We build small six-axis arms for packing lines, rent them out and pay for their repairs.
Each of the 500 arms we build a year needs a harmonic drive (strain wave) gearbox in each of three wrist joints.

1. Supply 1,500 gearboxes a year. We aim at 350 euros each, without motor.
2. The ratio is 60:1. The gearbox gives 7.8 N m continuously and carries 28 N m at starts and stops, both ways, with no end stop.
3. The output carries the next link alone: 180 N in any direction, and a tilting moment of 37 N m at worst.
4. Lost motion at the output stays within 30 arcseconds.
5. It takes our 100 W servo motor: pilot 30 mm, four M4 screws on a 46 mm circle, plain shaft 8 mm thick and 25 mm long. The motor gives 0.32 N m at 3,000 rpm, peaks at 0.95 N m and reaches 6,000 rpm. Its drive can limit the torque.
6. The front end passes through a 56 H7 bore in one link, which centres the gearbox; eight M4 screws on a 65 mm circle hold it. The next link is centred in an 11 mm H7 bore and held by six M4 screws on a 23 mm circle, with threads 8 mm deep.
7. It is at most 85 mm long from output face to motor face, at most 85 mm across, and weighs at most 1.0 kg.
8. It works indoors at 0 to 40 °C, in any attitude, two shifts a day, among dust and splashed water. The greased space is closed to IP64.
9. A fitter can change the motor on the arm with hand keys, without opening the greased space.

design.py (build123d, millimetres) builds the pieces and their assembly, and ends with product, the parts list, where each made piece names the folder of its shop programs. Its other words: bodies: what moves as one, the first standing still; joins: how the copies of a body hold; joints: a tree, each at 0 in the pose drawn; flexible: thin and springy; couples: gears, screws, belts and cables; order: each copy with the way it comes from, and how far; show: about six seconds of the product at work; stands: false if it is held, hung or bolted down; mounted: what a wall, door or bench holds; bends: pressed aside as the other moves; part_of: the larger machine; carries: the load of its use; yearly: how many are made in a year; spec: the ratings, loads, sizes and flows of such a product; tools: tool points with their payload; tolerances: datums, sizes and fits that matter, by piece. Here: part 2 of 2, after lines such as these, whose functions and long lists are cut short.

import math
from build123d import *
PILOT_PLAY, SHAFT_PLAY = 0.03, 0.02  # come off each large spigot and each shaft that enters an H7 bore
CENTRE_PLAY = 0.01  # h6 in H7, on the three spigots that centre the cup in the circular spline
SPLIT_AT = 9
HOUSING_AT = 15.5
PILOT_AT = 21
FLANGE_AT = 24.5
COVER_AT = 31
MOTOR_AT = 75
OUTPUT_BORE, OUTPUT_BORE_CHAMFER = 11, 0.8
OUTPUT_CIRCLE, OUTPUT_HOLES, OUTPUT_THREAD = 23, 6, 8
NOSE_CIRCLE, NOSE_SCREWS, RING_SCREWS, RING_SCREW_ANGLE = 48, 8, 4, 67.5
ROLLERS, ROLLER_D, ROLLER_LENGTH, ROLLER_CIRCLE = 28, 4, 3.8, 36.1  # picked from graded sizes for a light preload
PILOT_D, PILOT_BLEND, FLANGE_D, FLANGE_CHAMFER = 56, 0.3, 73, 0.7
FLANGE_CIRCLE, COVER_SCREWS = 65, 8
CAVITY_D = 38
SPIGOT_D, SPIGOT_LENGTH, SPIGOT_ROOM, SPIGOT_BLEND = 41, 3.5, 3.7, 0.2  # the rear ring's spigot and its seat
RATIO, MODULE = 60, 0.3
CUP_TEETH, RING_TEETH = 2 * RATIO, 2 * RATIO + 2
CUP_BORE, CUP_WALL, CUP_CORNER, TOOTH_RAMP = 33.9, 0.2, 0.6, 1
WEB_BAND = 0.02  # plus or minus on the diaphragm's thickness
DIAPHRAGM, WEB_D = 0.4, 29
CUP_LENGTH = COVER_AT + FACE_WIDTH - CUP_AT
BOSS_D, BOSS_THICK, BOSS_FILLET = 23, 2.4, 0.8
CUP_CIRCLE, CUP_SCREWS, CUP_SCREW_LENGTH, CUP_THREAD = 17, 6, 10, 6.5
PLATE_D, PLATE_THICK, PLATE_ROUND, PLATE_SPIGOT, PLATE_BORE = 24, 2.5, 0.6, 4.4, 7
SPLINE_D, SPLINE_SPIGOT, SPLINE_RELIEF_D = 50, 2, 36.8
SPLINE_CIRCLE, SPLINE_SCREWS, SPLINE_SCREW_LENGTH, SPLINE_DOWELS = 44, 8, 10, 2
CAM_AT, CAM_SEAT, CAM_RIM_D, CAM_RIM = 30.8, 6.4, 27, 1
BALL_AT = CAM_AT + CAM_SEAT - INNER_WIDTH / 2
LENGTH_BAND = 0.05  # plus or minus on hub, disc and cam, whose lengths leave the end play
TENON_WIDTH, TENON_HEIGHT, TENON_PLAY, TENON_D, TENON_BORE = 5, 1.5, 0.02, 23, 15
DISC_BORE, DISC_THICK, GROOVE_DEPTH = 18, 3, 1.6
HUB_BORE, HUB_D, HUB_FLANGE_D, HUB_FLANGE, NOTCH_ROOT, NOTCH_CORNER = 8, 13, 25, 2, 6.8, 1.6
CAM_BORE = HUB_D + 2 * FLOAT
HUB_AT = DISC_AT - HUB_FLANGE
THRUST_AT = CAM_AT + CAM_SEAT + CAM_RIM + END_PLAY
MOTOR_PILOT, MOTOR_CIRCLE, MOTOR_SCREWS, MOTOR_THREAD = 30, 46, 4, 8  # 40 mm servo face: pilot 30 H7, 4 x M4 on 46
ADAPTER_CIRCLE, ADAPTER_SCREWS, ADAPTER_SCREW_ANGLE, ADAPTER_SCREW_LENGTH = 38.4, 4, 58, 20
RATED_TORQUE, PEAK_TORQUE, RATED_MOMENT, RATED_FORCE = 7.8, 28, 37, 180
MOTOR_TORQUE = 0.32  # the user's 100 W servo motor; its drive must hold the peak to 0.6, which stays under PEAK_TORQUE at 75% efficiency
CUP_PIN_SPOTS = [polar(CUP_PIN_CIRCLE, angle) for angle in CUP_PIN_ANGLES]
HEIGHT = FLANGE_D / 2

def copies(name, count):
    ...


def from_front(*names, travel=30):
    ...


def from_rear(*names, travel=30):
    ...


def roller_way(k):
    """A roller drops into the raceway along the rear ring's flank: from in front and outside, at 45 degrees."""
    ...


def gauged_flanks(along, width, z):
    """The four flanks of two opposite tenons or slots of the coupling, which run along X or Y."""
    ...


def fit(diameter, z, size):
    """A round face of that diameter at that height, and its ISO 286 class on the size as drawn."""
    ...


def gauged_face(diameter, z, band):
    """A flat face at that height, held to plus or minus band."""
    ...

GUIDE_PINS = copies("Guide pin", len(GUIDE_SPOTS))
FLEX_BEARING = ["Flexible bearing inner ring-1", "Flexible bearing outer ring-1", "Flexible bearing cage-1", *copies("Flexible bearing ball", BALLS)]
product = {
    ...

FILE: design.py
    # Each turn of the cam walks the cup back by two teeth in the fixed circular spline. The teeth that mesh are the cup's
    # and the circular spline's; "between" names the toothless ring that drives the cup
    "couples": [{"follows": "output", "drive": "input", "ratio": (CUP_TEETH - RING_TEETH) / CUP_TEETH, "between": ["Flexspline-1", "Flexible bearing outer ring-1"]}],
    # The cup is drawn round, so the oval bearing stands 0.25 into it and the ring's tips 0.125; fitted, it is oval
    "bends": [["Flexspline-1", "Flexible bearing outer ring-1"], ["Flexspline-1", "Circular spline-1"]],
    "tools": [{"on": "Output flange-1", "at": [0, 0, HEIGHT], "payload_kg": RATED_FORCE / 10}],  # the rated force on the output bearing
    # The coupling's play shows as backlash at the output, so its flanks get a spring pass and are gauged.
    # A cup that sits off the circular spline's centre bends its diaphragm, so the centring spigots and their bores are close.
    "tolerances": {
        "Hub": {"general": "ISO 2768-mK", "features": [
            *gauged_flanks("X", TENON_WIDTH, HUB_FLANGE / 2),
            gauged_face((HUB_BORE + HUB_D) / 2, THRUST_AT - HUB_AT, LENGTH_BAND), fit(HUB_D, BALL_AT - HUB_AT, "h8")]},
        "Coupling disc": {"general": "ISO 2768-mK", "features": [
            *gauged_flanks("X", TENON_WIDTH - TENON_PLAY, -TENON_HEIGHT / 2), *gauged_flanks("Y", TENON_WIDTH, DISC_THICK - GROOVE_DEPTH / 2),
            gauged_face(TENON_D, DISC_THICK, LENGTH_BAND)]},
        "Cam": {"general": "ISO 2768-mK", "features": [
            *gauged_flanks("Y", TENON_WIDTH - TENON_PLAY, -TENON_HEIGHT / 2),
            gauged_face(DISC_BORE, CAM_SEAT + CAM_RIM, LENGTH_BAND), fit(CAM_BORE, CAM_SEAT / 2, "H8")]},
        "Housing": {"general": "ISO 2768-mK", "features": [
            fit(SPIGOT_D, SPIGOT_ROOM / 2, "H7"), fit(CAVITY_D, COVER_AT - HOUSING_AT - SPLINE_SPIGOT / 2, "H7"),
            fit(PILOT_D - PILOT_PLAY / 2, (PILOT_AT + FLANGE_AT) / 2 - HOUSING_AT, "js7")]},
        "Rear ring": {"general": "ISO 2768-mK", "features": [fit(SPIGOT_D - CENTRE_PLAY, HOUSING_AT - SPLIT_AT + SPIGOT_LENGTH / 2, "js6")]},
        "Circular spline": {"general": "ISO 2768-mK", "features": [fit(CAVITY_D - CENTRE_PLAY, -SPLINE_SPIGOT / 2, "js6")]},
        "Pressing plate": {"general": "ISO 2768-mK", "features": [fit(OUTPUT_BORE - CENTRE_PLAY, -PLATE_SPIGOT / 2, "js6")]},
        "Flexspline": {"general": "ISO 2768-mK", "features": [
            fit(OUTPUT_BORE, BOSS_THICK / 2, "H7"), fit(CUP_BORE, CUP_LENGTH / 2, "H7"), fit(CUP_BORE + 2 * CUP_WALL, CUP_LENGTH / 2, "js7"),
            gauged_face((WEB_D + CUP_BORE) / 2, BOSS_THICK - CUP_WALL, WEB_BAND)]},
    },
    "order": [
        {"put": ["Housing-1"]},
        from_front("Clocking pin-1"),
        from_rear(*GUIDE_PINS),
        # Built output face up on a stepped nest: rear ring and flange form a trough, in which the rollers lie by their weight.
        # They then centre the front ring, whose screws are tightened crosswise while the flange is turned.
        {"group": "output bearing", "steps": [
            {"put": ["Rear ring-1"]},
            from_front("Output flange-1"),
            *[{"put": [name], "from": roller_way(k), "travel": 10} for k, name in enumerate(copies("Roller", ROLLERS))],
            from_front("Front ring-1"),
            from_front(*copies("Ring screw", RING_SCREWS)),
            from_front("Output seal-1"),
            from_rear("Front O-ring-1"),
        ]},
        from_front("@output bearing"),
        from_front(*copies("Nose screw", NOSE_SCREWS)),
        from_rear("Flexspline-1"),
        from_rear("Pressing plate-1"),
        from_rear(*copies("Cup pin", len(CUP_PIN_SPOTS))),  # pressed in with the output face on an anvil, to spare the rollers
        from_rear(*copies("Cup screw", CUP_SCREWS), travel=40),
        from_rear("Circular spline-1"),  # two fingers spread the cup's mouth to its oval, so that the teeth enter at two opposite places
        from_rear(*copies("Spline dowel", SPLINE_DOWELS)),
        from_rear(*copies("Spline screw", SPLINE_SCREWS)),
        from_rear("Rear O-ring-1"),
        {"group": "input side", "steps": [
            {"put": ["Cover-1"]},
            from_rear("Clocking pin-2"),
            from_front("Shim-1"),
            # The shaft stands on an anvil pin in its motor bore, and a sleeve presses each bearing on by its inner ring.
            {"group": "shaft with bearings", "steps": [
                {"put": ["Input shaft-1"]},
                from_front("Input bearing inner ring-2", "Input bearing outer ring-2"),
                from_front("Input bearing inner ring-1", "Input bearing outer ring-1"),
            ]},
            from_front("@shaft with bearings", travel=45),  # the outer rings slide into the cover's H7 seat
            from_front("Circlip-1"),
            from_rear("Input seal-1"),
            from_front("Thrust collar-1"),
            {"put": ["Key-1"], "from": [0, -1, 0], "travel": 10},
            {"group": "wave generator", "steps": [
                {"put": ["Cam-1"]}, from_front(*FLEX_BEARING), from_front("Coupling disc-1"), from_front("Hub-1")]},
            from_front("@wave generator"),
            from_front("Retainer-1"),
            from_front("Retainer screw-1"),
        ]},
        from_rear("@input side"),  # it slides on the guide pins, and the input is turned slowly as the wave generator enters the cup
        from_rear(*copies("Cover screw", COVER_SCREWS)),
        from_front("Bore cap-1"),
        from_rear("Clamp collar-1"),
        {"put": ["Collar pin-1"], "from": [0, -1, 0], "travel": 15},
        {"put": ["Clamp screw-1"], "from": [0, -1, 0], "travel": 25},
        from_rear("Adapter-1"),
        from_rear(*copies("Adapter screw", ADAPTER_SCREWS)),
    ],
    "show": [
        {"move": {"input": 720}, "seconds": 1.5, "steady": True},
        {"move": {"input": 200 * RATIO}, "seconds": 2.5},
        {"move": {"input": 0}, "seconds": 2},
    ],
    "carries": [{"on": ["Output flange-1"], "newtons": RATED_FORCE}, {"on": ["Output flange-1"], "newtons": RATED_FORCE, "way": [1, 0, 0]}],
    "spec": {
        "size": [MOTOR_AT, FLANGE_D, FLANGE_D],
        "grams": 900,
        "ip": 64,  # of the gear chamber only: the adapter's side hole is open, and the steel outside is bare and oiled
        "mates": [["Output flange-1", f"PCD {OUTPUT_CIRCLE}"], ["Housing-1", f"PCD {FLANGE_CIRCLE}"], ["Adapter-1", f"PCD {MOTOR_CIRCLE}"]],
        "loads": [
            {"joint": "output", "newton_metres": PEAK_TORQUE},
            {"on": "Output flange-1", "newtons": RATED_FORCE, "way": [0, 0, -1], "at": [SPLIT_AT - round(1000 * RATED_MOMENT / RATED_FORCE), 0, HEIGHT]},
        ],
        "work": [{"drive": "input", "by": "motor", "out": "output", "travel": 360 / RATIO, "newtons": 1000 * RATED_TORQUE, "rated": 1000 * MOTOR_TORQUE}],
    },
    "stands": False,
    "mounted": ["Housing-1"],
    "part_of": "robot arm",
}
